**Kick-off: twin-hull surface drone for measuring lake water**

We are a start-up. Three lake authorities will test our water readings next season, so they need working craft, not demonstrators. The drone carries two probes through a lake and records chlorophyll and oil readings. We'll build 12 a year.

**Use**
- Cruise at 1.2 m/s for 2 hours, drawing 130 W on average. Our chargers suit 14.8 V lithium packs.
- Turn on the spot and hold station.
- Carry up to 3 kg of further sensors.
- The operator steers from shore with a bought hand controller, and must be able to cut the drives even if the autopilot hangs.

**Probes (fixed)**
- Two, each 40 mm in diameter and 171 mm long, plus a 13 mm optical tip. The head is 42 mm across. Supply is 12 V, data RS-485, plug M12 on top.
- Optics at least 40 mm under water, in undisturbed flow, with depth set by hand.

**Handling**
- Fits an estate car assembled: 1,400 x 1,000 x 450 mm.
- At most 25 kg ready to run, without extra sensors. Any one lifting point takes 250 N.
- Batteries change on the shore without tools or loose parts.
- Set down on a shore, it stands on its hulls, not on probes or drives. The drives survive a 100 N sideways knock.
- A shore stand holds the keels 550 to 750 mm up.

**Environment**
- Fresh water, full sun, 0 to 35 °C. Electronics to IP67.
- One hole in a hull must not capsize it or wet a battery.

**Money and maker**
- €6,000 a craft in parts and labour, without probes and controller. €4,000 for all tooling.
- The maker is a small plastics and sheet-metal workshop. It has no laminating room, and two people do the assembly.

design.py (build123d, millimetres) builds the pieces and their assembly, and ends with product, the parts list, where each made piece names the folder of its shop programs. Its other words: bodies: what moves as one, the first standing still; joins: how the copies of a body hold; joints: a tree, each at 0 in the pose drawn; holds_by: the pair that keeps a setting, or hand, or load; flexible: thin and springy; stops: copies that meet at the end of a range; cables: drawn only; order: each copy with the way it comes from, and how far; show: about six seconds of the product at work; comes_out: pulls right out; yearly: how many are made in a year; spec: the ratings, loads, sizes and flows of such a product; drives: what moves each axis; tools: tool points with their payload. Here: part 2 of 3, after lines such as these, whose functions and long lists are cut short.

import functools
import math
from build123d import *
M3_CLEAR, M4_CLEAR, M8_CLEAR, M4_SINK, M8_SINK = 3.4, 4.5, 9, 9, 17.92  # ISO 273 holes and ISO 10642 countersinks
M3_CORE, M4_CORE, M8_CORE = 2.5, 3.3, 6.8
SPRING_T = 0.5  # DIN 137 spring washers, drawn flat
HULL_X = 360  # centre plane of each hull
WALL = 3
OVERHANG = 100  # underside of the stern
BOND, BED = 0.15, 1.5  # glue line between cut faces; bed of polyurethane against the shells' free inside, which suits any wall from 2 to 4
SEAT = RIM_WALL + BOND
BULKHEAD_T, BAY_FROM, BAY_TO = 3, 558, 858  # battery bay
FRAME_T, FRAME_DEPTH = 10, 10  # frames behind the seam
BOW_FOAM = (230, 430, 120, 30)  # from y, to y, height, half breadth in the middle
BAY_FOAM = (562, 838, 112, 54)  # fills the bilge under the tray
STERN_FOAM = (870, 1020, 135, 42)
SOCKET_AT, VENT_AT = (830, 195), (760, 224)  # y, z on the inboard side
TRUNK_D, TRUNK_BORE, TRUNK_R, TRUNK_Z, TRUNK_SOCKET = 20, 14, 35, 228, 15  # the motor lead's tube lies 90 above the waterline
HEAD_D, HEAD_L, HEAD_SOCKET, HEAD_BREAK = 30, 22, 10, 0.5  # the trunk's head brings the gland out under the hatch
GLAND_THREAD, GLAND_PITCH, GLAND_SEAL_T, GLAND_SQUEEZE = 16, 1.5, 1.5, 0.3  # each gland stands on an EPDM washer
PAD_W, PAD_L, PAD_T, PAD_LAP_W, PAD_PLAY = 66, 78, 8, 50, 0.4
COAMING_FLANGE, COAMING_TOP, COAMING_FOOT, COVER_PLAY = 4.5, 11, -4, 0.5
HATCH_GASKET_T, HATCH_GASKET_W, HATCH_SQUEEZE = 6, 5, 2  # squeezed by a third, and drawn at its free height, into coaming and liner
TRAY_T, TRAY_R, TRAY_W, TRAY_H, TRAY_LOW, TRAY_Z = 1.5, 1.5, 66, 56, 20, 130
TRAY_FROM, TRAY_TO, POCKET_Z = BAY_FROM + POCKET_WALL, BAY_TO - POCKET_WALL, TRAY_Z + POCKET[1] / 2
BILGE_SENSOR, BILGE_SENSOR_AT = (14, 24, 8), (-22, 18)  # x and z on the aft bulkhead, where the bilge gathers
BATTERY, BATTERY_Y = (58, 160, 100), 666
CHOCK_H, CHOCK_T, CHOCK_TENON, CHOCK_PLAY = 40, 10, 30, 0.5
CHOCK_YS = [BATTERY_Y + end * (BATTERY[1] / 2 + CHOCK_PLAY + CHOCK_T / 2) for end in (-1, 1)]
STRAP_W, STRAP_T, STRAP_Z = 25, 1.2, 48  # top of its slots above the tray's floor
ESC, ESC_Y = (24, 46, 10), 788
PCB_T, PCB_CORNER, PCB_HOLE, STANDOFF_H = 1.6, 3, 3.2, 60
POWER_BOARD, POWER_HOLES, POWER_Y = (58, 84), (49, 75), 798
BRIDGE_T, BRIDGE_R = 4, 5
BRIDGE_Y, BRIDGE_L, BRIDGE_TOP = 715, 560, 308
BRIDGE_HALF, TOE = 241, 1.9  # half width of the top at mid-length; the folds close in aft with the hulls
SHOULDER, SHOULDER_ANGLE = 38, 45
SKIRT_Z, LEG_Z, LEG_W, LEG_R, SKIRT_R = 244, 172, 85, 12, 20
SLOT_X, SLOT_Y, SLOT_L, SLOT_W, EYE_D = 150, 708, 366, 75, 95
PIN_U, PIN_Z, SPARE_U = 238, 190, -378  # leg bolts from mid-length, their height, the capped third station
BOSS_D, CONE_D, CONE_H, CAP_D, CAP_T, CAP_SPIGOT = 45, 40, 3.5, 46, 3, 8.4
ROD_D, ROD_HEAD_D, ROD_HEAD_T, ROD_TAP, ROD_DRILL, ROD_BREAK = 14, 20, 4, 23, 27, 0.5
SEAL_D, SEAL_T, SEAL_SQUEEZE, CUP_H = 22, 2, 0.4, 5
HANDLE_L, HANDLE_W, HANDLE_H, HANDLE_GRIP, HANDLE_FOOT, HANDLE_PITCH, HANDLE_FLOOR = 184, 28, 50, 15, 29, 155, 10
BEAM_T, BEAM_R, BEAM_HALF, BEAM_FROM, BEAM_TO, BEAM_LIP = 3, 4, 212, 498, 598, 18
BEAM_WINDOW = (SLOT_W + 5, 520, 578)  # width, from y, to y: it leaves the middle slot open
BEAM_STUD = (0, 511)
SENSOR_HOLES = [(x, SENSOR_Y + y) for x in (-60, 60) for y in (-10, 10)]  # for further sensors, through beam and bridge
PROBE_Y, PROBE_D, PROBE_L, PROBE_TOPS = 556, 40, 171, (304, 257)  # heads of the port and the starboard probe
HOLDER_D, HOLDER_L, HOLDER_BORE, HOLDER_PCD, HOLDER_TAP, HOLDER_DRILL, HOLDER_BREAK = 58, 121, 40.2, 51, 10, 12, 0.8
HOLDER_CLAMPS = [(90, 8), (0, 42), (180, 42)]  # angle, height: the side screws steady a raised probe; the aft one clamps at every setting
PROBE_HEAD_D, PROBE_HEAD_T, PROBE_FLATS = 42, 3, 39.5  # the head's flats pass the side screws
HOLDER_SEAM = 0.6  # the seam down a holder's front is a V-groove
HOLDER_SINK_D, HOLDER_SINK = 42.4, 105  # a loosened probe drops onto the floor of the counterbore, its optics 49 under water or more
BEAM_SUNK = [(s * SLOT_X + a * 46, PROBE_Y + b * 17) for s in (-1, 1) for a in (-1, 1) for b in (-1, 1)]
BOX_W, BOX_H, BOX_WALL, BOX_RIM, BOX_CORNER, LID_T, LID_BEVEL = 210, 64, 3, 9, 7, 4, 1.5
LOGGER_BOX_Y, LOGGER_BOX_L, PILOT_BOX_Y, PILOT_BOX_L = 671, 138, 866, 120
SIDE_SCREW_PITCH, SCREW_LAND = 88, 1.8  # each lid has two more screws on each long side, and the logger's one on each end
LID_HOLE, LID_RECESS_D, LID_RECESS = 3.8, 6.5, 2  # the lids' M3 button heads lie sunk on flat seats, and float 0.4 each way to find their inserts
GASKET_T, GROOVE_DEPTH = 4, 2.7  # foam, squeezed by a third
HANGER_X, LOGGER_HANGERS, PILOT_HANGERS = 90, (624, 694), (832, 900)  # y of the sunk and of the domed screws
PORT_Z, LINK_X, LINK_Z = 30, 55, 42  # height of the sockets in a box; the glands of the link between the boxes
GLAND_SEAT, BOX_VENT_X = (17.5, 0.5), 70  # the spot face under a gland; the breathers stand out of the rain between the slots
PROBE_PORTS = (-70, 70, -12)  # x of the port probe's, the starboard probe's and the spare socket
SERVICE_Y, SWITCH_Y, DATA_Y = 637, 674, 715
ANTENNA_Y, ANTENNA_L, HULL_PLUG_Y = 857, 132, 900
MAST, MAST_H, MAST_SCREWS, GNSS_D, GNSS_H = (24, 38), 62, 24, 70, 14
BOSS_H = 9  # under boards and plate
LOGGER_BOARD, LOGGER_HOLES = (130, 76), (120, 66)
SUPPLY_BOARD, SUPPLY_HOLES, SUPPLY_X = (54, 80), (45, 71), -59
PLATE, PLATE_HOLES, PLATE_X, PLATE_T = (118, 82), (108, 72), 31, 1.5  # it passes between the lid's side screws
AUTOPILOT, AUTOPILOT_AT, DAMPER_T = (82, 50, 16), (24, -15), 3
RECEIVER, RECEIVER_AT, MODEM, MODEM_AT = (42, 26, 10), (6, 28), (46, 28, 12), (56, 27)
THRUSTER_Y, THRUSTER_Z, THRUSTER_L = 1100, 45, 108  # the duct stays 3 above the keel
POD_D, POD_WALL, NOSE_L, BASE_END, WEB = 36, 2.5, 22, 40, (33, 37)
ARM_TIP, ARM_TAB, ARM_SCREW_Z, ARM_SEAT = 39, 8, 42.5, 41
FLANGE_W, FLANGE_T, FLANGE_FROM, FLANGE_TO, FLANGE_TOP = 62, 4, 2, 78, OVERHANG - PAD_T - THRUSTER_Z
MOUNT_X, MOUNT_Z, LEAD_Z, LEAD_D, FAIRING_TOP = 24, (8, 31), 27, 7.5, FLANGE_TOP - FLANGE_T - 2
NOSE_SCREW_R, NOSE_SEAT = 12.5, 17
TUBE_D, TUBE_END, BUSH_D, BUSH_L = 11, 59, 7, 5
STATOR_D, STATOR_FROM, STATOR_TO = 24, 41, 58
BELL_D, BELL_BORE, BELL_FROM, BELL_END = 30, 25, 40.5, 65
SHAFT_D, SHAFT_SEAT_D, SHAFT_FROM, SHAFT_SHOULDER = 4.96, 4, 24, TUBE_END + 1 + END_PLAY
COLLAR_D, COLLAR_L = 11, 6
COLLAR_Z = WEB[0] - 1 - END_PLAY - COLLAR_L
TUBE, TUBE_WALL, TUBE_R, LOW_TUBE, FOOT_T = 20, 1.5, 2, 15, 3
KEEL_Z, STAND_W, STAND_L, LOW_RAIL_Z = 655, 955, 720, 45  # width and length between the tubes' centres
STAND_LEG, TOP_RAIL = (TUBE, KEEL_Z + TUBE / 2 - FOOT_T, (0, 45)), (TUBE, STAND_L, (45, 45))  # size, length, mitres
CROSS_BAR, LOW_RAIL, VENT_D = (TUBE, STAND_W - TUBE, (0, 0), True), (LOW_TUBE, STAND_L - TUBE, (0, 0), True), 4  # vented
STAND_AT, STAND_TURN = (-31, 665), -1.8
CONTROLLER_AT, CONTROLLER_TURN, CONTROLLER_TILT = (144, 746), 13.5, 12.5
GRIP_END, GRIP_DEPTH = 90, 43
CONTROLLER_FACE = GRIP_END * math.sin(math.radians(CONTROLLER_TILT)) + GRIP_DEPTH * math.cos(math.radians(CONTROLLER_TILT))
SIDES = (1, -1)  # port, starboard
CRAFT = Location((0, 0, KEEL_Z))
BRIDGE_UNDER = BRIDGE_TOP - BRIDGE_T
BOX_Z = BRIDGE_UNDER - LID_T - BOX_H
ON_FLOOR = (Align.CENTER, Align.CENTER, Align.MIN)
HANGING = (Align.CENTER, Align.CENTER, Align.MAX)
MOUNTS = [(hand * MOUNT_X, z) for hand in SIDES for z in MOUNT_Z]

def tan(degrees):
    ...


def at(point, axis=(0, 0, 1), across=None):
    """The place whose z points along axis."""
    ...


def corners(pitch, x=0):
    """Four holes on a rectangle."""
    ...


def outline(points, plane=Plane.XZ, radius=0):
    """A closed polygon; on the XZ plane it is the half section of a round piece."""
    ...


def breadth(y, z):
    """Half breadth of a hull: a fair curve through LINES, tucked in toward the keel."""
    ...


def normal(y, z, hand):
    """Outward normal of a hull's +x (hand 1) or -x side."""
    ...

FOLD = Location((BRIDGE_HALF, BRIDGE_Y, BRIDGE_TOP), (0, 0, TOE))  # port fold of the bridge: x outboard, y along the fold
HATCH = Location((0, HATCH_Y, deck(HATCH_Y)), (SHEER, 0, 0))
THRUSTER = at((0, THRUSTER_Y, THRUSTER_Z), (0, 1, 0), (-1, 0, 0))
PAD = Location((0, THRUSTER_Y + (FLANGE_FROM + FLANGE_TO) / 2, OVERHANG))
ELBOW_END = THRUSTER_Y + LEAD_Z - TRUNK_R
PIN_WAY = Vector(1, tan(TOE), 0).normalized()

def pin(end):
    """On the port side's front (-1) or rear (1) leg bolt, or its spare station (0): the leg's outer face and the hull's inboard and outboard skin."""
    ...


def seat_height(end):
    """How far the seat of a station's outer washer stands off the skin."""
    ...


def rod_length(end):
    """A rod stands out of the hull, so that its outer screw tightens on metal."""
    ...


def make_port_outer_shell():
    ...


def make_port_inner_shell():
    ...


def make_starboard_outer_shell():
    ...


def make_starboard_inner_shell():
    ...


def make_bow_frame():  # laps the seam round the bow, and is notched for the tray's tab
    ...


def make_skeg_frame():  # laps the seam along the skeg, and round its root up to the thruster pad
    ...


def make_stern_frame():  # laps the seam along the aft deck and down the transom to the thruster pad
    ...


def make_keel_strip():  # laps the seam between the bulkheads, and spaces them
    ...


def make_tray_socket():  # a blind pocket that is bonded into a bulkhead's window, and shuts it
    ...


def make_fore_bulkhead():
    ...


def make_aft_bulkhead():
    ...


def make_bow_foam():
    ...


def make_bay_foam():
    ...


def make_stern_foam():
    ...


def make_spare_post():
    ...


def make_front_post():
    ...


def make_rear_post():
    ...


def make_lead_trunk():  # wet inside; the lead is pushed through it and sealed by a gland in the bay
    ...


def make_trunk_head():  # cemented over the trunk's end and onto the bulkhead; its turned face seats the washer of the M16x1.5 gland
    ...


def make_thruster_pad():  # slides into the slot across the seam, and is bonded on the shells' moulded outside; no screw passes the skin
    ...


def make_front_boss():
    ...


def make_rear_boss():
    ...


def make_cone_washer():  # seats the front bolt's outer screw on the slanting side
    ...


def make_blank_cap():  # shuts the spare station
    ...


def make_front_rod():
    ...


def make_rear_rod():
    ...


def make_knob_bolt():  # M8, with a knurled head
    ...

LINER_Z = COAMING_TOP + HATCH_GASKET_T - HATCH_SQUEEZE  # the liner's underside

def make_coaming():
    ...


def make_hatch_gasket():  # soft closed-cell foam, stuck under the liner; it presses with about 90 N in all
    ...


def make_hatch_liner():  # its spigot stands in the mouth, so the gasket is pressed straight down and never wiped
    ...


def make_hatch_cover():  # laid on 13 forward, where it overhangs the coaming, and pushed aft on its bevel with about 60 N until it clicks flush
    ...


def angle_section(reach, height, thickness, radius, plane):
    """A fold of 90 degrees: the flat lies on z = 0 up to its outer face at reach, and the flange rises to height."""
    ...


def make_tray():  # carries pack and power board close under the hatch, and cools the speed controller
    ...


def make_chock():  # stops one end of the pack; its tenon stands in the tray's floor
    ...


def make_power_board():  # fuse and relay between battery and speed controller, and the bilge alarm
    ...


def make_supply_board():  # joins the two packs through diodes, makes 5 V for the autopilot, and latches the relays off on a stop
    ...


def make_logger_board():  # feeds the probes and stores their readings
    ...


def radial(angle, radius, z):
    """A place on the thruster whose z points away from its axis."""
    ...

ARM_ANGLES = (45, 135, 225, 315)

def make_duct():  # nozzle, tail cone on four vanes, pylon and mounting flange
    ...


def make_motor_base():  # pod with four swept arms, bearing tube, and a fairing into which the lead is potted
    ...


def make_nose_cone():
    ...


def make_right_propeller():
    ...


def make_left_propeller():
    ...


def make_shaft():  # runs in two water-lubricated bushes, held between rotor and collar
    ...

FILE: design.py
# ---------------------------------------------------------------- bridge and what it carries

HANGERS = [[(hand * HANGER_X, y) for y in (LOGGER_HANGERS[k], PILOT_HANGERS[k]) for hand in SIDES] for k in (0, 1)]  # sunk, domed
FOLD_LEAD = 10  # of the top, drawn with each side
ON_SHOULDER = Location((SHOULDER / 2, 0, -SHOULDER / 2), (0, SHOULDER_ANGLE, 0))


def bridge_top():
    """The bridge's flat top with its three slots and its screw holes."""
    front, rear = ((FOLD * Location((-FOLD_LEAD, end * BRIDGE_L / 2))).position for end in (-1, 1))
    with BuildSketch() as sketch:
        Polygon((front.X, front.Y), (rear.X, rear.Y), (-rear.X, rear.Y), (-front.X, front.Y), align=None)
        with Locations((-SLOT_X, SLOT_Y), (0, SLOT_Y), (SLOT_X, SLOT_Y)):
            SlotOverall(SLOT_L, SLOT_W, rotation=90, mode=Mode.SUBTRACT)
        with Locations((0, SLOT_Y)):
            Circle(EYE_D / 2, mode=Mode.SUBTRACT)
        with Locations(*BEAM_SUNK, BEAM_STUD, *SENSOR_HOLES, *HANGERS[0], *HANGERS[1]):
            Circle(M4_CLEAR / 2, mode=Mode.SUBTRACT)
    return sketch.sketch


def bridge_side():
    """The skirt and its two legs, seen from the side: x along the fold, y up from the keel."""
    with BuildSketch() as sketch:
        with Locations((0, LEG_Z)):
            Rectangle(BRIDGE_L, BRIDGE_TOP + 1 - LEG_Z, align=(Align.CENTER, Align.MIN))
            Rectangle(BRIDGE_L - 2 * LEG_W, SKIRT_Z - LEG_Z, align=(Align.CENTER, Align.MIN), mode=Mode.SUBTRACT)
        fillet(sketch.vertices().group_by(Axis.Y)[1], SKIRT_R)
        fillet(sketch.vertices().group_by(Axis.Y)[0], LEG_R)
        with Locations((-PIN_U, PIN_Z), (PIN_U, PIN_Z)):
            Circle(M8_CLEAR / 2, mode=Mode.SUBTRACT)
    return sketch.sketch


def make_bridge():
    mitre, drop = BRIDGE_T * tan(SHOULDER_ANGLE / 2), LEG_Z - BRIDGE_TOP
    outer, inner = [(0, 0), (SHOULDER, -SHOULDER)], [(SHOULDER - BRIDGE_T, -SHOULDER - mitre), (-mitre, -BRIDGE_T)]
    with BuildPart() as side:
        with BuildSketch(Plane.XZ) as section:
            Polygon(*reversed([(-FOLD_LEAD, 0), *outer, (SHOULDER, drop), (SHOULDER - BRIDGE_T, drop), *inner, (-FOLD_LEAD, -BRIDGE_T)]), align=None)
            for points, radius in ((outer, BRIDGE_R + BRIDGE_T), (inner, BRIDGE_R)):
                fillet([v for v in section.vertices() if any(math.dist((v.X, v.Y), p) < 0.01 for p in points)], radius)
        extrude(amount=BRIDGE_L / 2, both=True)
        extrude(Plane.YZ.shift_origin((0, 0, -BRIDGE_TOP)) * bridge_side(), amount=2 * SHOULDER, both=True, mode=Mode.INTERSECT)
        with Locations(*[ON_SHOULDER * Pos(0, end * HANDLE_PITCH / 2) for end in (-1, 1)]):
            Cylinder(M8_CLEAR / 2, 3 * BRIDGE_T, mode=Mode.SUBTRACT)
    with BuildPart() as part:
        with Locations(FOLD):
            add(side.part)
        mirror(about=Plane.YZ)
        extrude(Pos(0, 0, BRIDGE_UNDER) * bridge_top(), amount=BRIDGE_T)
        with Locations(*[(x, y, BRIDGE_TOP) for x, y in BEAM_SUNK + HANGERS[0]]):
            CounterSinkHole(M4_CLEAR / 2, M4_SINK / 2, BRIDGE_T, 90)
    return part.part


HOLDER_SCREWS = corners((HOLDER_PCD / math.sqrt(2),) * 2)


def beam_plate():
    """The probe beam's flat, up to its fold."""
    with BuildSketch() as sketch:
        with Locations((0, BEAM_FROM)):
            Rectangle(2 * BEAM_HALF, BEAM_TO - BEAM_T - BEAM_R - BEAM_FROM, align=(Align.CENTER, Align.MIN))
        fillet(sketch.vertices().group_by(Axis.Y)[0], 6)
        with Locations((-SLOT_X, PROBE_Y), (SLOT_X, PROBE_Y)):
            Circle(HOLDER_SINK_D / 2 + 0.1, mode=Mode.SUBTRACT)
            with Locations(*HOLDER_SCREWS):
                Circle(M3_CLEAR / 2, mode=Mode.SUBTRACT)
        with Locations((0, BEAM_WINDOW[1])):
            RectangleRounded(BEAM_WINDOW[0], BEAM_WINDOW[2] - BEAM_WINDOW[1], 10, align=(Align.CENTER, Align.MIN), mode=Mode.SUBTRACT)
        with Locations(*BEAM_SUNK):
            Circle(5.4 / 2, mode=Mode.SUBTRACT)
        with Locations(BEAM_STUD, *SENSOR_HOLES):
            Circle(M4_CLEAR / 2, mode=Mode.SUBTRACT)
    return sketch.sketch


def make_probe_beam():  # its top face is z = 0
    with BuildPart() as part:
        extrude(beam_plate(), amount=-BEAM_T)
        extrude(angle_section(BEAM_TO, BEAM_LIP, BEAM_T, BEAM_R, Plane((0, 0, 0), x_dir=(0, 1, 0), z_dir=(-1, 0, 0))), amount=BEAM_HALF, both=True)
    return part.part


def make_probe_holder():
    with BuildPart() as part:
        Cylinder(HOLDER_D / 2, HOLDER_L, align=ON_FLOOR)
        with Locations((0, 0, HOLDER_L)):
            CounterBoreHole(HOLDER_BORE / 2, HOLDER_SINK_D / 2, HOLDER_SINK)
        rims = part.edges().filter_by(GeomType.CIRCLE).group_by(Axis.Z)
        chamfer(rims[0] + rims[-1], HOLDER_BREAK)
        with Locations(*[(x, y, HOLDER_L) for x, y in HOLDER_SCREWS]):
            Hole(1.5, HOLDER_TAP)
            Hole(M3_CORE / 2, HOLDER_DRILL)
        with Locations(*[radial(angle, 0, z) for angle, z in HOLDER_CLAMPS]):
            Cylinder(2, HOLDER_D, align=ON_FLOOR, mode=Mode.SUBTRACT)
        with BuildSketch():
            with Locations((0, -HOLDER_D / 2)):
                RegularPolygon(HOLDER_SEAM, 4)
        extrude(amount=HOLDER_L, mode=Mode.SUBTRACT)
    return part.part


SIDE_SCREWS = corners((SIDE_SCREW_PITCH, LOGGER_BOX_L - 2 * BOX_CORNER)) + [(hand * (BOX_W / 2 - BOX_CORNER), 0) for hand in SIDES]  # of the logger's lid
PILOT_SIDE_SCREWS = corners((SIDE_SCREW_PITCH, PILOT_BOX_L - 2 * BOX_CORNER))


def box_plan(length, inset, corner, z, sides=()):
    """An outline inside a box's walls that passes the corner screws, and those along its sides."""
    with BuildSketch(Plane.XY.offset(z)) as sketch:
        Rectangle(BOX_W - 2 * inset, length - 2 * inset)
        chamfer(sketch.vertices(), corner)
        for x, y in sides:
            outward = math.copysign(90, y) if y else 90 - math.copysign(90, x)
            with Locations(Location((x, y), outward - 45) * Pos(-inset - SCREW_LAND, -inset - SCREW_LAND)):
                RectangleRounded(3 * BOX_RIM, 3 * BOX_RIM, inset + SCREW_LAND, align=Align.MIN, mode=Mode.SUBTRACT)
        lines = sketch.edges().filter_by(GeomType.LINE)
        fillet([v for v in sketch.vertices() if sum(v in line.vertices() for line in lines) == 2], 3)
    return sketch.sketch


def lid_screws(length, sides=()):
    return [*corners((BOX_W - 2 * BOX_CORNER, length - 2 * BOX_CORNER)), *sides]


def box(length, bosses, ports, gland, sides=()):
    """A tub with a gasket groove in its rim, inserts outside the groove, a seat for its gland's washer and bosses on its floor."""
    with BuildPart() as part:
        with BuildSketch():
            RectangleRounded(BOX_W, length, 6)
        extrude(amount=BOX_H)
        fillet(part.faces().sort_by(Axis.Z)[0].edges(), 2)
        extrude(box_plan(length, BOX_WALL, 13, BOX_WALL), amount=BOX_H - BOX_WALL - 6, mode=Mode.SUBTRACT)
        extrude(box_plan(length, BOX_RIM, 11.5, BOX_H, sides), amount=-7, mode=Mode.SUBTRACT)
        for x, y in sides:
            with Locations((x, y, BOX_H)):
                Cylinder(5, 10, align=HANGING)
        extrude(box_plan(length, 1.6, 15.6, BOX_H, sides) - box_plan(length, 7.4, 12.2, BOX_H, sides), amount=-GROOVE_DEPTH, mode=Mode.SUBTRACT)
        with Locations(*[(x, y, BOX_H) for x, y in lid_screws(length, sides)]):
            Hole(2, 8)
        with Locations(gland):
            Hole(GLAND_SEAT[0] / 2, GLAND_SEAT[1])
        with Locations(*[(x, y, BOX_WALL) for x, y in bosses]):
            Cylinder(3.5, BOSS_H, align=ON_FLOOR)
            Cylinder(2.3 / 2, BOSS_H, align=ON_FLOOR, mode=Mode.SUBTRACT)
        for place, d in ports:
            with Locations(place):
                Cylinder(d / 2, 2 * BOX_WALL + 1, mode=Mode.SUBTRACT)
    return part.part


FRONT_PORTS = [at((x, -LOGGER_BOX_L / 2, PORT_Z), (0, -1, 0), (1, 0, 0)) for x in PROBE_PORTS]
LINK_PORTS = [at((LINK_X, LOGGER_BOX_L / 2, LINK_Z), (0, 1, 0), (1, 0, 0)), at((-LINK_X, -PILOT_BOX_L / 2, LINK_Z), (0, -1, 0), (1, 0, 0))]
VENT_PORTS = [at((-BOX_VENT_X, LOGGER_BOX_L / 2, PORT_Z), (0, 1, 0), (1, 0, 0)), at((BOX_VENT_X, -PILOT_BOX_L / 2, PORT_Z), (0, -1, 0), (1, 0, 0))]
HULL_PORTS = [at((s * BOX_W / 2, HULL_PLUG_Y - PILOT_BOX_Y, PORT_Z), (s, 0, 0), (0, 0, 1)) for s in SIDES]
SMA_PORTS = [at((s * BOX_W / 2, ANTENNA_Y - PILOT_BOX_Y, PORT_Z), (s, 0, 0), (0, 0, 1)) for s in SIDES]


def make_logger_box():
    return box(LOGGER_BOX_L, corners(LOGGER_HOLES), [(place, 12.4) for place in (*FRONT_PORTS, LINK_PORTS[0], VENT_PORTS[0])], LINK_PORTS[0], SIDE_SCREWS)


def make_pilot_box():
    ports = [(place, 12.4) for place in (*HULL_PORTS, LINK_PORTS[1], VENT_PORTS[1])] + [(place, 6.5) for place in SMA_PORTS]
    return box(PILOT_BOX_L, corners(SUPPLY_HOLES, SUPPLY_X) + corners(PLATE_HOLES, PLATE_X), ports, LINK_PORTS[1], PILOT_SIDE_SCREWS)


def lid(length, hangers, holes, sides=()):
    """A lid with blind inserts for the screws that hang its box under the bridge."""
    with BuildPart() as part:
        with BuildSketch():
            RectangleRounded(BOX_W, length, 6)
        extrude(amount=LID_T)
        chamfer(part.faces().sort_by(Axis.Z)[-1].edges(), LID_BEVEL)
        with Locations(*[(hand * HANGER_X, y, LID_T) for hand in SIDES for y in hangers]):
            Cylinder(5, LID_T + 7, align=HANGING)
            Hole(2.5, 9)
        with Locations(*[(x, y, LID_T) for x, y in lid_screws(length, sides)]):
            CounterBoreHole(LID_HOLE / 2, LID_RECESS_D / 2, LID_RECESS, LID_T)
        for y, d in holes:
            with Locations((0, y, LID_T)):
                Hole(d / 2, LID_T)
    return part.part


def make_logger_lid():
    return lid(LOGGER_BOX_L, [y - LOGGER_BOX_Y for y in LOGGER_HANGERS], [(y - LOGGER_BOX_Y, d) for y, d in ((SERVICE_Y, 12.4), (SWITCH_Y, 16.4), (DATA_Y, 16.4))], SIDE_SCREWS)


def make_pilot_lid():
    return lid(PILOT_BOX_L, [y - PILOT_BOX_Y for y in PILOT_HANGERS], [(0, 12.4), *[(y, 3.2) for _, y in MAST_HOLES]], PILOT_SIDE_SCREWS)


def box_gasket(length, sides=()):
    """A foam ring that lies in a box's groove."""
    with BuildPart() as part:
        extrude(box_plan(length, 1.9, 15.4, 0, sides) - box_plan(length, 7.1, 12.4, 0, sides), amount=GASKET_T)
    return part.part


def make_logger_gasket():
    return box_gasket(LOGGER_BOX_L, SIDE_SCREWS)


def make_pilot_gasket():
    return box_gasket(PILOT_BOX_L, PILOT_SIDE_SCREWS)


def make_board_plate():  # carries autopilot and radios
    with BuildPart() as part:
        with BuildSketch():
            RectangleRounded(*PLATE, 5)
            with Locations(*corners(PLATE_HOLES)):
                Circle(3.2 / 2, mode=Mode.SUBTRACT)
        extrude(amount=PLATE_T)
    return part.part


def make_damping_pad():  # under the autopilot
    with BuildPart() as part:
        with BuildSketch():
            RectangleRounded(AUTOPILOT[0] - 6, AUTOPILOT[1] - 6, 4)
        extrude(amount=DAMPER_T)
    return part.part


MAST_HOLES = [(0, end * MAST_SCREWS / 2) for end in (-1, 1)]


def mast_plan(inset):
    """The mast's eight-sided section."""
    with BuildSketch() as sketch:
        Rectangle(MAST[0] - 2 * inset, MAST[1] - 2 * inset)
        chamfer(sketch.vertices(), 7 - inset * (2 - math.sqrt(2)))
    return sketch.sketch


def make_mast():  # a faceted column that flares under the GNSS head
    with BuildPart() as part:
        extrude(mast_plan(0), amount=MAST_H - 2)
        with Locations((0, 0, MAST_H - 2)):
            Cone(MAST[0] / 2 - 1, 21, 9, align=HANGING)
            Cylinder(21, 2, align=ON_FLOOR)
        extrude(mast_plan(2), amount=GROOVE_DEPTH, mode=Mode.SUBTRACT)  # gasket's recess, pilots, cable way and screw holes
        with Locations((0, 0, -LID_T)):
            Cylinder(6, LID_T + MAST_H + 3, align=ON_FLOOR)
        chamfer([part.faces().sort_by(Axis.Z)[k].edge() for k in (0, -1)], 0.5)
        Cylinder(4, 3 * MAST_H, mode=Mode.SUBTRACT)
        with Locations(*MAST_HOLES):
            Cylinder(2.3 / 2, 14, align=ON_FLOOR, mode=Mode.SUBTRACT)
    return part.part


def make_mast_gasket():  # seals the cable way and both screw holes in the lid
    with BuildPart() as part:
        with BuildSketch():
            add(mast_plan(2.3))
            Circle(6, mode=Mode.SUBTRACT)
            with Locations(*MAST_HOLES):
                Circle(1.5, mode=Mode.SUBTRACT)
        extrude(amount=GASKET_T)
    return part.part


# ---------------------------------------------------------------- shore stand

def stand_tube(size, length, mitres=(0, 0), vent=False):
    """Square tube along z; a mitre leaves the +x side longer."""
    with BuildPart() as part:
        with BuildSketch(Plane.XY.offset(-size)):
            RectangleRounded(size, size, TUBE_R)
            RectangleRounded(size - 2 * TUBE_WALL, size - 2 * TUBE_WALL, TUBE_R - TUBE_WALL, mode=Mode.SUBTRACT)
        extrude(amount=length + 2 * size)
        split(bisect_by=Plane((0, 0, 0), z_dir=(tan(mitres[0]), 0, 1)))
        split(bisect_by=Plane((0, 0, length), z_dir=(tan(mitres[1]), 0, -1)))
        if vent:  # lets the air out while it is welded shut
            with Locations(at((-size / 2, 0, length / 2), (1, 0, 0))):
                Cylinder(VENT_D / 2, 3 * TUBE_WALL, mode=Mode.SUBTRACT)
    return part.part


def make_stand_leg():
    return stand_tube(*STAND_LEG)


def make_top_rail():
    return stand_tube(*TOP_RAIL)


def make_cross_bar():
    return stand_tube(*CROSS_BAR)


def make_low_rail():
    return stand_tube(*LOW_RAIL)


# ---------------------------------------------------------------- bought parts

def screw(d, length, head, key=0, depth=0):
    """A shank toward -z under a head given by its half section, with a hexagon socket."""
    tip = 0.12 * d
    with BuildPart() as part:
        revolve(outline([(0, -length), (d / 2 - tip, -length), (d / 2, tip - length), *head, (0, head[-1][1])]), Axis.Z)
        if key:
            with BuildSketch(Plane.XY.offset(head[-1][1])):
                RegularPolygon(key / 2, 6, major_radius=False)
            extrude(amount=-depth, mode=Mode.SUBTRACT)
    return part.part


def button_screw(d, length):  # ISO 7380
    across, key = {3: (5.7, 2), 4: (7.6, 2.5), 8: (14, 5)}[d]
    height = 0.55 * d
    with BuildPart() as part:
        add(screw(d, length, [(d / 2, 0)]))
        with BuildSketch(Plane.XZ):
            with BuildLine():
                Polyline((0.6 * key, height), (0, height), (0, 0), (across / 2, 0), (across / 2, 0.15 * height))
                RadiusArc((across / 2, 0.15 * height), (0.6 * key, height), -0.55 * across)
            make_face()
        revolve(axis=Axis.Z)
        with BuildSketch(Plane.XY.offset(height)):
            RegularPolygon(key / 2, 6, major_radius=False)
        extrude(amount=-0.6 * height, mode=Mode.SUBTRACT)
    return part.part


def sunk_screw(d, length):  # ISO 10642
    return screw(d, length, [(d / 2, -0.62 * d), (1.12 * d, 0)], {3: 2, 4: 2.5, 8: 5}[d], 0.4 * d)


def tapping_screw(d, length):  # ISO 7049, cross recess
    r, height = 0.95 * d, 0.83 * d
    with BuildPart() as part:
        revolve(outline([(0, -length), (0.1 * d, -length), (d / 2, 0.8 * d - length), (d / 2, 0), (r, 0), (r, 0.55 * height), (0.65 * r, height), (0, height)]), Axis.Z)
        with BuildSketch(Plane.XY.offset(height)):
            Rectangle(d, 0.22 * d)
            Rectangle(0.22 * d, d)
        extrude(amount=-0.55 * height, mode=Mode.SUBTRACT)
    return part.part


def ring(outside, bore, height, foot=0):
    """A washer, insert or standoff."""
    with BuildPart() as part:
        with BuildSketch(Plane.XY.offset(foot)):
            Circle(outside / 2)
            Circle(bore / 2, mode=Mode.SUBTRACT)
        extrude(amount=height)
    return part.part

def nut(d, flats, height, collar=0):
    """A hexagon nut; collar is the height of its nylon insert's housing."""
    with BuildPart() as part:
        with BuildSketch():
            RegularPolygon(flats / 2, 6, major_radius=False)
        extrude(amount=height)
        if collar:
            with Locations((0, 0, height)):
                Cone(0.47 * flats, 0.4 * flats, collar, align=ON_FLOOR)
        Cylinder(d / 2, 4 * height, mode=Mode.SUBTRACT)
    return part.part


def fitting(steps, bore=0, hexagon=None, flutes=None):
    """A round fitting from its steps (diameter, from, to), with a hexagon (flats, from, to) or grip flutes (diameter, from, to)."""
    with BuildPart() as part:
        for d, z0, z1 in steps:
            with Locations((0, 0, z0)):
                Cylinder(d / 2, z1 - z0, align=ON_FLOOR)
        chamfer(part.faces().sort_by(Axis.Z)[-1].edges(), min(1, steps[-1][0] / 12))
        if hexagon:
            with BuildSketch(Plane.XY.offset(hexagon[1])):
                RegularPolygon(hexagon[0] / 2, 6, major_radius=False)
            extrude(amount=hexagon[2] - hexagon[1])
        if flutes:
            with BuildSketch(Plane.XY.offset(flutes[1])):
                with PolarLocations(flutes[0] / 2 + 0.6, 10):
                    Circle(1.4)
            extrude(amount=flutes[2] - flutes[1], mode=Mode.SUBTRACT)
        if bore:
            Cylinder(bore / 2, 200, mode=Mode.SUBTRACT)
    return part.part


def coupling(steps, depth, flutes):
    """A plug or cap that screws onto an M12 socket."""
    with BuildPart() as part:
        add(fitting(steps, flutes=flutes))
        Cylinder(6, depth, align=ON_FLOOR, mode=Mode.SUBTRACT)
    return part.part


def module(size, radius=2):
    """An electronic unit in its case."""
    with BuildPart() as part:
        Box(*size, align=ON_FLOOR)
        fillet(part.edges().filter_by(Axis.Z), radius)
        chamfer(part.faces().sort_by(Axis.Z)[-1].edges(), radius / 2)
    return part.part


def make_cup_washer():  # for an ISO 10642 M8 screw
    with BuildPart() as part:
        revolve(outline([(4.2, 0), (SEAL_D / 2, 0), (SEAL_D / 2, 1.5), (M8_SINK / 2 + 0.5, CUP_H), (M8_SINK / 2, CUP_H), (4.2, CUP_H + 4.2 - M8_SINK / 2)]), Axis.Z)
    return part.part


def make_stand_foot():  # a ribbed plug for 20 x 20 x 1.5 tube
    bore = TUBE - 2 * TUBE_WALL
    with BuildPart() as part:
        with BuildSketch():
            RectangleRounded(TUBE, TUBE, TUBE_R)
        extrude(amount=FOOT_T)
        with BuildSketch(Plane.XY.offset(FOOT_T)):
            RectangleRounded(bore - 3, bore - 3, 1)
            RectangleRounded(bore - 6, bore - 6, 1, mode=Mode.SUBTRACT)
        extrude(amount=13)
        with BuildSketch(*[Plane.XY.offset(FOOT_T + z) for z in (3, 7, 11)]):
            RectangleRounded(bore + 0.08, bore + 0.08, 1)
            RectangleRounded(bore - 6, bore - 6, 1, mode=Mode.SUBTRACT)
        extrude(amount=1)
    return part.part


def make_strap():  # each end is threaded through a slot in the empty tray, 75 under the deck, and laid back on itself
    pack, top, flange, rim = BATTERY[0] / 2, BATTERY[2], TRAY_W / 2, TRAY_H - TRAY_T + 2
    with BuildPart() as part:
        with BuildSketch(Plane.XZ):
            Polygon((0, top), (pack - 2, top), (pack, top - 2), (pack, STRAP_Z - STRAP_T), (flange + STRAP_T, STRAP_Z - STRAP_T), (flange + STRAP_T, rim), (pack + 2 * STRAP_T, rim + 20),
                    (pack + 2 * STRAP_T, top - 1), (pack - 1, top + 2 * STRAP_T), (0, top + 2 * STRAP_T), align=None)
            Polygon((pack + STRAP_T, STRAP_Z), (flange, STRAP_Z), (flange, rim), (pack + STRAP_T, rim + 20), align=None, mode=Mode.SUBTRACT)
            mirror(about=Plane.YZ)
        extrude(amount=STRAP_W / 2, both=True)
    return part.part


def make_stator():  # twelve potted poles
    with BuildPart() as part:
        with BuildSketch(Plane.XY.offset(STATOR_FROM)):
            Circle(STATOR_D / 2)
            with PolarLocations(STATOR_D / 2, 12, start_angle=15):
                Rectangle(3, 1.2, mode=Mode.SUBTRACT)
            Circle(TUBE_D / 2, mode=Mode.SUBTRACT)
        extrude(amount=STATOR_TO - STATOR_FROM)
    return part.part


def make_rotor():  # a steel bell lined with fourteen magnets
    floor = BELL_END - 4
    with BuildPart() as part:
        revolve(outline([(2, SHAFT_SHOULDER), (5, SHAFT_SHOULDER), (5, floor), (BELL_D / 2 - 1, floor), (BELL_D / 2 - 1, BELL_FROM), (BELL_D / 2, BELL_FROM),
                         (BELL_D / 2, BELL_END - 0.5), (BELL_D / 2 - 0.5, BELL_END), (2, BELL_END)]), Axis.Z)
        with BuildSketch(Plane.XY.offset(STATOR_FROM + 0.5)):
            with PolarLocations(BELL_BORE / 2 + 0.9, 14):
                Rectangle(1.8, 4.4)
        extrude(amount=STATOR_TO - STATOR_FROM)
    return part.part


def make_handle():  # a bridge handle with two screw pockets and ribs under its grip
    half, inside = HANDLE_L / 2, HANDLE_L / 2 - HANDLE_FOOT
    with BuildPart() as part:
        with BuildSketch(Plane.YZ) as sketch:
            Polygon((-half, 0), (-inside, 0), (5 - inside, HANDLE_H - HANDLE_GRIP), (inside - 5, HANDLE_H - HANDLE_GRIP), (inside, 0), (half, 0),
                    (half - 8, HANDLE_H), (8 - half, HANDLE_H), align=None)
            fillet(sketch.vertices().group_by(Axis.Y)[-1], 28)
            fillet([v for v in sketch.vertices() if abs(v.Y - HANDLE_H + HANDLE_GRIP) < 0.01], 14)
        extrude(amount=HANDLE_W / 2, both=True)
        fillet([e for e in part.edges() if abs(e.center().X) > HANDLE_W / 2 - 0.1 and e.center().Z > 0.1], 4)
        with BuildSketch(Plane.XY.offset(HANDLE_FLOOR)):
            with Locations(*[(0, end * (HANDLE_PITCH / 2 + 10)) for end in (-1, 1)]):
                SlotCenterToCenter(20, 18, rotation=90)
        extrude(amount=HANDLE_H, mode=Mode.SUBTRACT)
        with Locations(*[(0, end * HANDLE_PITCH / 2, HANDLE_FLOOR) for end in (-1, 1)]):
            Hole(8.5 / 2, HANDLE_FLOOR)
        with BuildSketch(Plane.XY.offset(HANDLE_H - HANDLE_GRIP - 1)):
            with GridLocations(0, 13, 1, 7):
                Rectangle(HANDLE_W - 10, 10)
        extrude(amount=HANDLE_GRIP - 4, mode=Mode.SUBTRACT)
    return part.part


def make_probe():  # its head is z = 0, with an M12 socket
    with BuildPart() as part:
        Cylinder(PROBE_D / 2, PROBE_L, align=HANGING)
        chamfer(part.edges().filter_by(GeomType.CIRCLE).sort_by(Axis.Z)[0], 1)
        Cylinder(PROBE_HEAD_D / 2, PROBE_HEAD_T, align=HANGING)
        with Locations(*[(s * (PROBE_FLATS / 2 + 2), 0) for s in SIDES]):
            Box(4, PROBE_D, PROBE_HEAD_T, align=HANGING, mode=Mode.SUBTRACT)
        Cylinder(6, 9, align=ON_FLOOR)
    return part.part


def make_probe_tip():  # the stepped optical head
    with BuildPart() as part:
        Cylinder(12, 13, align=HANGING)
        split(bisect_by=Plane((0, 0, -13), z_dir=(0, 0.5, 1)))
        with Locations((-12, 0, -6)):
            Box(14, 30, 10, align=HANGING, mode=Mode.SUBTRACT)
    return part.part


def make_antenna():  # z along its SMA nut; the whip stands along x
    reach = SLOT_X - BOX_W / 2 - 3
    with BuildPart() as part:
        add(fitting([(10, 0, 14), (11, 14, reach + 5.5)], flutes=(10.4, 0, 12)))
        with Locations(at((0, 0, reach), (1, 0, 0))):
            Cone(5.4, 4.3, ANTENNA_L, align=ON_FLOOR)
        fillet(part.faces().sort_by(Axis.X)[-1].edges(), 3)
        Cylinder(6.35 / 2, 5, align=ON_FLOOR, mode=Mode.SUBTRACT)
    return part.part


def make_gnss_head():
    with BuildPart() as part:
        with BuildSketch(Plane.XZ):
            with BuildLine():
                Polyline((0, GNSS_H), (0, 3.5), (6.2, 3.5), (6.2, 0), (22, 0), (GNSS_D / 2, 3.5), (GNSS_D / 2, GNSS_H - 5), (GNSS_D / 2 - 2, GNSS_H - 3))
                RadiusArc((GNSS_D / 2 - 2, GNSS_H - 3), (0, GNSS_H), -184)
            make_face()
        revolve(axis=Axis.Z)
    return part.part


def controller_case(inset):
    """The hand controller's case under its face: the shoulders fall away to a grip along each side."""
    plan = [(98 - inset, inset - GRIP_END), (102 - inset, 22), (76, 50 - inset)]
    section = [(80, -inset), (102 - inset, -8 - inset), (102 - inset, -30), (88, inset - GRIP_DEPTH), (68, inset - GRIP_DEPTH), (58, inset - 33)]
    with BuildPart() as part:
        extrude(outline(plan + [(-x, y) for x, y in reversed(plan)], Plane.XY, 10), amount=50, both=True)
        extrude(outline(section + [(-x, z) for x, z in reversed(section)], radius=6), amount=100, both=True, mode=Mode.INTERSECT)
    return part.part


def make_hand_controller():  # lies on two grips and a wire stand
    face = Plane(Location((0, 0, CONTROLLER_FACE), (CONTROLLER_TILT, 0, 0)))
    with BuildPart() as part:
        with Locations(face):
            add(controller_case(0))
            with Locations((0, 0, -20)):  # seams: between the halves, and beside the grips
                Box(220, 220, 0.8, mode=Mode.SUBTRACT)
            with GridLocations(168, 0, 2, 1):
                Box(0.8, 220, 100, mode=Mode.SUBTRACT)
            add(controller_case(0.6))
        with BuildSketch(face):
            with Locations((0, -52)):
                RectangleRounded(150, 60, 3)
        extrude(amount=-0.8, mode=Mode.SUBTRACT)
        with Locations(face):
            with Locations((-56, 6), (56, 6)):  # sticks in ringed boots
                for radius, height in ((20, 3), (15, 6), (10, 9)):
                    Cone(radius, radius - 2, height, align=ON_FLOOR)
                Cylinder(2.5, 19, align=ON_FLOOR)
                with Locations((0, 0, 19)):
                    Cone(3.5, 4.5, 10, align=ON_FLOOR)
            with GridLocations(22, 0, 3, 1):
                Cylinder(5, 2, align=ON_FLOOR)
            with Locations(*[Location((hand * 90, 4, -4), (0, hand * 20, 0)) for hand in SIDES]):
                Cylinder(4, 3)
            with Locations((0, 26)):
                Box(36, 12, 1, align=ON_FLOOR)
        for hand, tip in ((-1, Vector(-58, 118, 186)), (1, Vector(80, 132, 176))):
            root = Vector(hand * 59, 56, 62)
            with Locations(at(root, (0, -1, 0))):
                Cylinder(7, 22, align=(Align.CENTER, Align.CENTER, Align.CENTER))
            with Locations(at(root, tip - root)):
                Cone(6, 5, (tip - root).length, align=ON_FLOOR)
                Cylinder(6.3, 45, align=ON_FLOOR)
            with Locations(at((hand * 25, 44, 3), (0, -22, 34))):
                Cylinder(2.2, 42, align=ON_FLOOR)
        with Locations(at((0, 44, 3), (1, 0, 0))):
            Cylinder(3, 130)
    return part.part


# ---------------------------------------------------------------- places

DOWN = Rot(180, 0, 0)
SIDE_VIEW = at((-FRAME_T / 2, 0, 0), (1, 0, 0), (0, 1, 0))  # for pieces drawn as the hull is seen from the side
HULLS = [CRAFT * Pos(s * HULL_X, 0, 0) for s in SIDES]
HATCHES = [hull * HATCH for hull in HULLS]
THRUSTERS = [hull * THRUSTER for hull in HULLS]
PADS = [hull * PAD for hull in HULLS]
TRAYS = [hull * Pos(0, 0, TRAY_Z + TRAY_T) for hull in HULLS]  # the tray's floor
POWER_BOARDS = [tray * Pos(0, POWER_Y, STANDOFF_H) for tray in TRAYS]
TRUNK_HEADS = [hull * at((0, BAY_TO, TRUNK_Z), (0, -1, 0), (1, 0, 0)) for hull in HULLS]
LEAD_GLANDS = [head * Pos(0, 0, HEAD_L + GLAND_SEAL_T - GLAND_SQUEEZE) for head in TRUNK_HEADS]
BILGE_SENSORS = [hull * at((BILGE_SENSOR_AT[0], BAY_TO, BILGE_SENSOR_AT[1]), (0, -1, 0), (1, 0, 0)) for hull in HULLS]
HANDLES = [CRAFT * Pos(s * BRIDGE_HALF, BRIDGE_Y, BRIDGE_TOP) * Rot(0, 0, s * TOE + 90 - s * 90) * ON_SHOULDER for s in SIDES]
HOLDERS = [CRAFT * Pos(s * SLOT_X, PROBE_Y, BRIDGE_UNDER - BEAM_T - HOLDER_L) for s in SIDES]
PROBES = [CRAFT * Pos(s * SLOT_X, PROBE_Y, top) for s, top in zip(SIDES, PROBE_TOPS)]
LOGGER_BOX, PILOT_BOX = (CRAFT * Pos(0, y, BOX_Z) for y in (LOGGER_BOX_Y, PILOT_BOX_Y))
LID_SCREWS = [place * Pos(x, y, BOX_H) for place, screws in ((LOGGER_BOX, lid_screws(LOGGER_BOX_L, SIDE_SCREWS)), (PILOT_BOX, lid_screws(PILOT_BOX_L, PILOT_SIDE_SCREWS))) for x, y in screws]
BOARD_Z = BOX_WALL + BOSS_H
SERVICE, SWITCH, DATA, MAST_FOOT = (CRAFT * Pos(0, y, BRIDGE_UNDER) for y in (SERVICE_Y, SWITCH_Y, DATA_Y, PILOT_BOX_Y))
STAND = Location((*STAND_AT, 0), (0, 0, STAND_TURN))


def mirrored(s, vector):
    return Vector(s * vector.X, vector.Y, vector.Z)


def on_side(s, y, z):
    """On the inboard skin of the hull on side s, z pointing out of it."""
    return CRAFT * at((s * (HULL_X - breadth(y, z)), y, z), normal(y, z, -s), None)


def on_pin(s, end, face, offset, way):
    """On a leg bolt's axis, offset outboard from one of its three faces, z pointing outboard (way 1) or inboard; x is the way the skin leans."""
    skin = normal(pin(end)[max(face, 1)].Y, PIN_Z, 1 if face == 2 else -1)
    return CRAFT * at(mirrored(s, pin(end)[face] + PIN_WAY * offset), mirrored(s, PIN_WAY * way), mirrored(s, skin - PIN_WAY * skin.dot(PIN_WAY)))


HULL_SOCKETS, VENTS = ([on_side(s, *place) for s in SIDES] for place in (SOCKET_AT, VENT_AT))
CAPS = [on_side(s, pin(0)[1].Y, PIN_Z) for s in SIDES]
BOX_SOCKETS = [PILOT_BOX * place for place in HULL_PORTS] + [LOGGER_BOX * place for place in FRONT_PORTS]
LINK_HOLES, BOX_VENTS = ([LOGGER_BOX * ports[0], PILOT_BOX * ports[1]] for ports in (LINK_PORTS, VENT_PORTS))
LINK_SEATS = [place * Pos(0, 0, -GLAND_SEAT[1]) for place in LINK_HOLES]
LINK_GLANDS = [seat * Pos(0, 0, GLAND_SEAL_T - GLAND_SQUEEZE) for seat in LINK_SEATS]
ANTENNAS = [PILOT_BOX * place for place in SMA_PORTS]
PLUGS = [place * Pos(0, 0, 3) for place in HULL_SOCKETS + BOX_SOCKETS[:4]]
PLUG_L, PROBE_PLUG_L = 44, 26
OUTER_SEATS = [on_pin(s, end, 2, seat_height(end), 1) for s in SIDES for end in (-1, 1)]
ROD_ENDS = [on_pin(s, end, 0, rod_length(end), 1) for s in SIDES for end in (-1, 1)]
CLAMPS = [place * radial(angle, PROBE_D / 2 + 10, z) for angle, z in HOLDER_CLAMPS for place in HOLDERS]


def behind(place, thickness):
    """Where a nut sits on the far side of a wall."""
    return place * Pos(0, 0, -thickness) * DOWN


if __name__ == "__main__":
    bow_frame, skeg_frame, stern_frame, keel_strip, lead_trunk = make_bow_frame(), make_skeg_frame(), make_stern_frame(), make_keel_strip(), make_lead_trunk()
    fore_bulkhead, aft_bulkhead, bow_foam, stern_foam = make_fore_bulkhead(), make_aft_bulkhead(), make_bow_foam(), make_stern_foam()
    bay_foam, tray_socket, trunk_head, bilge_sensor = make_bay_foam(), make_tray_socket(), make_trunk_head(), module(BILGE_SENSOR)
    spare_post, front_post, rear_post, thruster_pad = make_spare_post(), make_front_post(), make_rear_post(), make_thruster_pad()
    front_boss, rear_boss, front_rod, rear_rod = make_front_boss(), make_rear_boss(), make_front_rod(), make_rear_rod()
    cone_washer, blank_cap, knob_bolt, cup_washer = make_cone_washer(), make_blank_cap(), make_knob_bolt(), make_cup_washer()
    coaming, hatch_gasket, hatch_liner, hatch_cover = make_coaming(), make_hatch_gasket(), make_hatch_liner(), make_hatch_cover()
    tray, chock, strap, power_board = make_tray(), make_chock(), make_strap(), make_power_board()
    duct, motor_base, nose_cone, shaft, collar = make_duct(), make_motor_base(), make_nose_cone(), make_shaft(), ring(COLLAR_D, SHAFT_D, COLLAR_L)
    stator, rotor, handle, antenna, stand_foot = make_stator(), make_rotor(), make_handle(), make_antenna(), make_stand_foot()
    probe_holder, probe, probe_tip = make_probe_holder(), make_probe(), make_probe_tip()
    stand_leg, top_rail, cross_bar, low_rail = make_stand_leg(), make_top_rail(), make_cross_bar(), make_low_rail()
    battery, speed_controller = module(BATTERY, 4), module(ESC)
    bush = fitting([(11, 0, 1), (BUSH_D, 1, BUSH_L)], bore=5.02)
    socket = fitting([(12, -14, 0), (19, 0, 3), (12, 3, 12)])
    plug = coupling([(16, 0, 14), (15, 14, 34), (10, 34, PLUG_L)], 9, (16, 0, 12))
    probe_plug = coupling([(16, 0, 18), (10, 18, PROBE_PLUG_L)], 9, (16, 0, 10))
    socket_cap = coupling([(17, 0, 13), (7, 13, 16)], 9, (17, 0, 13))
    gland = fitting([(12, -8, 5.5), (16.7, 5.5, 17), (14, 17, 22)], bore=6.4, hexagon=(15, 0, 3.5))
    lead_gland = fitting([(GLAND_THREAD, -8, 0), (15.2, 0, 5.5), (21.2, 5.5, 20), (18, 20, 25)], bore=LEAD_D, hexagon=(19, 0, 3.5))
    gland_washer, lead_gland_washer = ring(16, 12, GLAND_SEAL_T), ring(21, GLAND_THREAD, GLAND_SEAL_T)
    vent = fitting([(12, -9, 0), (15, 0, 7)], hexagon=(17, 0, 3))
    sma_socket = fitting([(4, -14, -5), (6.35, -5, 8)], hexagon=(9, -BOX_WALL - 2, -BOX_WALL))
    clinch_nut = fitting([(5.4, -0.9, 0), (7.9, 0, 2)], bore=4)
    locknut, switch_nut, sma_nut, handle_nut = nut(12, 17, 4), nut(16, 22, 5), nut(6.35, 8, 2), nut(8, 13, 6.8, 2.4)
    insert_m3, insert_m4, standoff = ring(4, 3, 4, -4), ring(5, 4, 6, -6), nut(3, 5.5, STANDOFF_H)
    sealing_washer, spring_m4, spring_m8 = ring(SEAL_D, ROD_D, SEAL_T), ring(9, 4.3, SPRING_T), ring(16, 8.4, SPRING_T)
    bolt_m8, rod_screw, stud_screw, domed_screw = button_screw(8, 25), sunk_screw(8, 25), button_screw(4, 16), button_screw(4, 10)
    short_m3, holder_screw, flush_screw = button_screw(3, 6), button_screw(3, 12), sunk_screw(4, 10)
    nose_screw = screw(3, 10, [(1.5, 0), (2.75, 0), (2.75, 2.7), (2.5, 3)], 2.5, 1.65)
    duct_screw, board_screw, mast_screw = tapping_screw(2.2, 9.5), tapping_screw(2.9, 9.5), tapping_screw(2.9, 16)
    mount_holes = [hull * Pos(x, THRUSTER_Y + y, OVERHANG - PAD_T) * DOWN for hull in HULLS for x, y in MOUNTS]

    assembly = Compound(children=[
        HULLS[0] * make_port_outer_shell(),  # Port outer shell-1
        HULLS[0] * make_port_inner_shell(),  # Port inner shell-1
        HULLS[1] * make_starboard_outer_shell(),  # Starboard outer shell-1
        HULLS[1] * make_starboard_inner_shell(),  # Starboard inner shell-1
        *[hull * SIDE_VIEW * bow_frame for hull in HULLS],  # Bow frame
        *[hull * SIDE_VIEW * skeg_frame for hull in HULLS],  # Skeg frame
        *[hull * SIDE_VIEW * stern_frame for hull in HULLS],  # Stern frame
        *[hull * Pos(0, (BAY_FROM + BAY_TO) / 2, SEAT) * SIDE_VIEW * keel_strip for hull in HULLS],  # Keel strip
        *[hull * Pos(0, BAY_FROM, 0) * Rot(90, 0, 0) * fore_bulkhead for hull in HULLS],  # Fore bulkhead
        *[hull * Pos(0, BAY_TO + BULKHEAD_T, 0) * Rot(90, 0, 0) * aft_bulkhead for hull in HULLS],  # Aft bulkhead
        *[hull * at((0, y, POCKET_Z), (0, way, 0), (1, 0, 0)) * tray_socket for hull in HULLS for y, way in ((BAY_FROM, 1), (BAY_TO, -1))],  # Tray socket
        *[place * bilge_sensor for place in BILGE_SENSORS],  # Bilge sensor
        *[hull * Pos(0, sum(BOW_FOAM[:2]) / 2, SEAT + FRAME_DEPTH + BOW_FOAM[2] / 2) * bow_foam for hull in HULLS],  # Bow foam
        *[hull * Pos(0, sum(BAY_FOAM[:2]) / 2, SEAT + FRAME_DEPTH + BAY_FOAM[2] / 2) * bay_foam for hull in HULLS],  # Bay foam
        *[hull * Pos(0, sum(STERN_FOAM[:2]) / 2, SEAT + FRAME_DEPTH + STERN_FOAM[2] / 2) * stern_foam for hull in HULLS],  # Stern foam
        *[on_pin(s, 0, 1, 0, 1) * spare_post for s in SIDES],  # Spare post
        *[on_pin(s, -1, 1, 0, 1) * front_post for s in SIDES],  # Front post
        *[on_pin(s, 1, 1, 0, 1) * rear_post for s in SIDES],  # Rear post
        *[pad * thruster_pad for pad in PADS],  # Thruster pad
        *[place * insert_m4 for place in mount_holes],  # Pad insert
        *[hull * at((0, ELBOW_END, TRUNK_Z), (0, -1, 0)) * lead_trunk for hull in HULLS],  # Lead trunk
        *[place * trunk_head for place in TRUNK_HEADS],  # Trunk head
        *[place * Pos(0, 0, HEAD_L) * lead_gland_washer for place in TRUNK_HEADS],  # Lead gland washer
        *[place * lead_gland for place in LEAD_GLANDS],  # Lead gland
        *[on_pin(s, -1, 0, 0, 1) * front_boss for s in SIDES],  # Front boss
        *[on_pin(s, 1, 0, 0, 1) * rear_boss for s in SIDES],  # Rear boss
        *[on_pin(s, -1, 0, 0, 1) * front_rod for s in SIDES],  # Front rod
        *[on_pin(s, 1, 0, 0, 1) * rear_rod for s in SIDES],  # Rear rod
        *[on_pin(s, -1, 2, CONE_H, -1) * cone_washer for s in SIDES],  # Cone washer
        *[seat * sealing_washer for seat in OUTER_SEATS],  # Sealing washer
        *[place * cup_washer for place in ROD_ENDS],  # Cup washer
        *[place * Pos(0, 0, CUP_H) * rod_screw for place in ROD_ENDS],  # Rod screw
        *[place * Pos(0, 0, BOND / 2) * blank_cap for place in CAPS],  # Blank cap
        *[on_pin(s, end, 0, -BRIDGE_T, -1) * spring_m8 for s in SIDES for end in (-1, 1)],  # Knob washer
        *[on_pin(s, end, 0, -BRIDGE_T - SPRING_T, -1) * knob_bolt for s in SIDES for end in (-1, 1)],  # Knob bolt
        *[place * vent for place in VENTS + BOX_VENTS],  # Vent
        *[hatch * coaming for hatch in HATCHES],  # Coaming
        *[hatch * Pos(0, 0, COAMING_TOP - HATCH_GASKET_T / 4) * hatch_gasket for hatch in HATCHES],  # Hatch gasket
        *[hatch * Pos(0, 0, LINER_Z) * hatch_liner for hatch in HATCHES],  # Hatch liner
        *[hatch * hatch_cover for hatch in HATCHES],  # Hatch cover
        *[hull * Pos(0, 0, TRAY_Z) * tray for hull in HULLS],  # Tray
        *[floor * Pos(0, y + CHOCK_T / 2, 0) * Rot(90, 0, 0) * chock for floor in TRAYS for y in CHOCK_YS],  # Chock
        *[floor * Pos(0, BATTERY_Y, 0) * battery for floor in TRAYS],  # Battery
        *[floor * Pos(0, BATTERY_Y, 0) * strap for floor in TRAYS],  # Strap
        *[floor * Pos(0, ESC_Y, 0) * speed_controller for floor in TRAYS],  # Speed controller
        *[place * Pos(x, y, -STANDOFF_H) * standoff for place in POWER_BOARDS for x, y in corners(POWER_HOLES)],  # Standoff
        *[behind(place * Pos(x, y, -STANDOFF_H), TRAY_T) * short_m3 for place in POWER_BOARDS for x, y in corners(POWER_HOLES)],  # Standoff screw
        *[place * power_board for place in POWER_BOARDS],  # Power board
        *[place * Pos(x, y, PCB_T) * short_m3 for place in POWER_BOARDS for x, y in corners(POWER_HOLES)],  # Power board screw
        *[place * duct for place in THRUSTERS],  # Duct
        *[place * motor_base for place in THRUSTERS],  # Motor base
        *[place * nose_cone for place in THRUSTERS],  # Nose cone
        *[place * seat * bush for place in THRUSTERS for seat in (Pos(0, 0, WEB[0] - 1), Pos(0, 0, TUBE_END + 1) * DOWN)],  # Bush
        *[place * stator for place in THRUSTERS],  # Stator
        *[place * rotor for place in THRUSTERS],  # Rotor
        *[place * shaft for place in THRUSTERS],  # Shaft
        *[place * Pos(0, 0, COLLAR_Z) * collar for place in THRUSTERS],  # Collar
        THRUSTERS[0] * make_left_propeller(),  # Left propeller-1
        THRUSTERS[1] * make_right_propeller(),  # Right propeller-1
        *[place * Pos(s * NOSE_SCREW_R, 0, NOSE_SEAT) * DOWN * nose_screw for place in THRUSTERS for s in SIDES],  # Nose screw
        *[place * radial(angle, ARM_SEAT, ARM_SCREW_Z) * duct_screw for place in THRUSTERS for angle in ARM_ANGLES],  # Duct screw
        *[place * Pos(0, 0, FLANGE_T) * spring_m4 for place in mount_holes],  # Mount washer
        *[place * Pos(0, 0, FLANGE_T + SPRING_T) * domed_screw for place in mount_holes],  # Mount screw
        CRAFT * make_bridge(),  # Bridge-1
        *[place * handle for place in HANDLES],  # Handle
        *[place * Pos(0, end * HANDLE_PITCH / 2, HANDLE_FLOOR) * bolt_m8 for place in HANDLES for end in (-1, 1)],  # Handle screw
        *[behind(place * Pos(0, end * HANDLE_PITCH / 2, 0), BRIDGE_T) * handle_nut for place in HANDLES for end in (-1, 1)],  # Handle nut
        CRAFT * Pos(0, 0, BRIDGE_UNDER) * make_probe_beam(),  # Probe beam-1
        *[behind(CRAFT * Pos(x, y, BRIDGE_UNDER), BEAM_T) * clinch_nut for x, y in BEAM_SUNK],  # Clinch nut
        *[CRAFT * Pos(x, y, BRIDGE_TOP) * domed_screw for x, y in HANGERS[1]],  # Domed screw
        *[CRAFT * Pos(x, y, BRIDGE_TOP) * flush_screw for x, y in BEAM_SUNK + HANGERS[0]],  # Flush screw
        behind(CRAFT * Pos(*BEAM_STUD, BRIDGE_UNDER), BEAM_T) * stud_screw,  # Beam stud-1
        CRAFT * Pos(*BEAM_STUD, BRIDGE_TOP) * nut(4, 7, 3.2, 1.8),  # Stud nut-1
        *[place * probe_holder for place in HOLDERS],  # Probe holder
        *[place * Pos(x, y, HOLDER_L + BEAM_T) * holder_screw for place in HOLDERS for x, y in HOLDER_SCREWS],  # Holder screw
        *[place * domed_screw for place in CLAMPS],  # Clamp screw
        *[place * probe for place in PROBES],  # Probe
        *[place * Pos(0, 0, -PROBE_L) * probe_tip for place in PROBES],  # Probe tip
        *[place * probe_plug for place in PROBES],  # Probe plug
        LOGGER_BOX * make_logger_box(),  # Logger box-1
        PILOT_BOX * make_pilot_box(),  # Pilot box-1
        LOGGER_BOX * Pos(0, 0, BOX_H - GROOVE_DEPTH) * make_logger_gasket(),  # Logger gasket-1
        PILOT_BOX * Pos(0, 0, BOX_H - GROOVE_DEPTH) * make_pilot_gasket(),  # Pilot gasket-1

        LOGGER_BOX * Pos(0, 0, BOX_H) * make_logger_lid(),  # Logger lid-1
        PILOT_BOX * Pos(0, 0, BOX_H) * make_pilot_lid(),  # Pilot lid-1
        *[place * insert_m3 for place in LID_SCREWS],  # Box insert
        *[place * Pos(0, 0, LID_T - LID_RECESS) * short_m3 for place in LID_SCREWS],  # Lid screw
        *[CRAFT * Pos(s * HANGER_X, y, BRIDGE_UNDER) * insert_m4 for y in LOGGER_HANGERS + PILOT_HANGERS for s in SIDES],  # Lid insert
        LOGGER_BOX * Pos(0, 0, BOARD_Z) * make_logger_board(),  # Logger board-1
        PILOT_BOX * Pos(SUPPLY_X, 0, BOARD_Z) * make_supply_board(),  # Supply board-1
        PILOT_BOX * Pos(PLATE_X, 0, BOARD_Z) * make_board_plate(),  # Board plate-1
        *[LOGGER_BOX * Pos(x, y, BOARD_Z + PCB_T) * board_screw for x, y in corners(LOGGER_HOLES)],  # Board screw
        *[PILOT_BOX * Pos(x, y, BOARD_Z + PCB_T) * board_screw for x, y in corners(SUPPLY_HOLES, SUPPLY_X)],  # Board screw
        *[PILOT_BOX * Pos(x, y, BOARD_Z + PLATE_T) * board_screw for x, y in corners(PLATE_HOLES, PLATE_X)],  # Board screw
        PILOT_BOX * Pos(*AUTOPILOT_AT, BOARD_Z + PLATE_T) * make_damping_pad(),  # Damping pad-1
        PILOT_BOX * Pos(*AUTOPILOT_AT, BOARD_Z + PLATE_T + DAMPER_T) * module(AUTOPILOT, 4),  # Autopilot-1
        PILOT_BOX * Pos(*RECEIVER_AT, BOARD_Z + PLATE_T) * module(RECEIVER),  # Receiver-1
        PILOT_BOX * Pos(*MODEM_AT, BOARD_Z + PLATE_T) * module(MODEM),  # Modem-1
        MAST_FOOT * make_mast(),  # Mast-1
        MAST_FOOT * make_mast_gasket(),  # Mast gasket-1
        *[behind(MAST_FOOT * Pos(x, y, 0), LID_T) * mast_screw for x, y in MAST_HOLES],  # Mast screw
        MAST_FOOT * Pos(0, 0, MAST_H) * make_gnss_head(),  # GNSS head-1
        *[place * sma_socket for place in ANTENNAS],  # SMA socket
        *[place * sma_nut for place in ANTENNAS],  # SMA nut
        *[place * Pos(0, 0, 3) * antenna for place in ANTENNAS],  # Antenna
        SWITCH * fitting([(16, -22, 0), (26, 0, 5), (24, 5, 17)], flutes=(24, 6, 17)),  # Main switch-1
        DATA * fitting([(16, -18, 0), (30, 0, 4), (26, 4, 7), (30, 7, 23), (10, 23, 27)], flutes=(30, 8, 23)),  # Data socket-1
        *[behind(place, LID_T) * switch_nut for place in (SWITCH, DATA)],  # Panel nut
        *[place * socket for place in HULL_SOCKETS + BOX_SOCKETS + [SERVICE]],  # Socket
        *[seat * gland_washer for seat in LINK_SEATS],  # Gland washer
        *[place * gland for place in LINK_GLANDS],  # Gland
        *[behind(place, WALL + 0.03) * locknut for place in HULL_SOCKETS + VENTS],  # Hull locknut
        *[behind(place, BOX_WALL) * locknut for place in BOX_SOCKETS + LINK_HOLES],  # Box locknut
        behind(SERVICE, LID_T) * locknut,  # Box locknut-8
        *[behind(place, BOX_WALL) * locknut for place in BOX_VENTS],  # Box locknut
        *[place * plug for place in PLUGS],  # Plug
        *[place * Pos(0, 0, 3) * socket_cap for place in (BOX_SOCKETS[4], SERVICE)],  # Socket cap
        *[STAND * Pos(x, y, FOOT_T) * Rot(0, 0, math.copysign(90, y)) * stand_leg for x, y in corners((STAND_W, STAND_L))],  # Stand leg
        *[STAND * Pos(x, y, 0) * stand_foot for x, y in corners((STAND_W, STAND_L))],  # Stand foot
        *[STAND * at((s * STAND_W / 2, -STAND_L / 2, KEEL_Z + TUBE / 2), (0, 1, 0), (0, 0, 1)) * top_rail for s in (-1, 1)],  # Top rail
        *[STAND * at(((TUBE - STAND_W) / 2, end * STAND_L / 2, KEEL_Z - TUBE / 2), (1, 0, 0), (0, 0, 1)) * cross_bar for end in (-1, 1)],  # Cross bar
        *[STAND * at((s * STAND_W / 2, (TUBE - STAND_L) / 2, LOW_RAIL_Z), (0, 1, 0), (0, 0, 1)) * low_rail for s in (-1, 1)],  # Low rail
        CRAFT * Location((*CONTROLLER_AT, BRIDGE_TOP), (0, 0, CONTROLLER_TURN)) * make_hand_controller(),  # Hand controller-1
    ])


# ---------------------------------------------------------------- product

NAMES = ("Port", "Starboard")
PROPELLERS = ("Left propeller-1", "Right propeller-1")
UP, AFT, FORE, BELOW = (0, 0, 1), (0, 1, 0), (0, -1, 0), (0, 0, -1)
STEEL, BLACK, PALE, ORANGE = "stainless steel", "black plastic", "#dcdcd6 plastic", "#ff6a13 plastic"
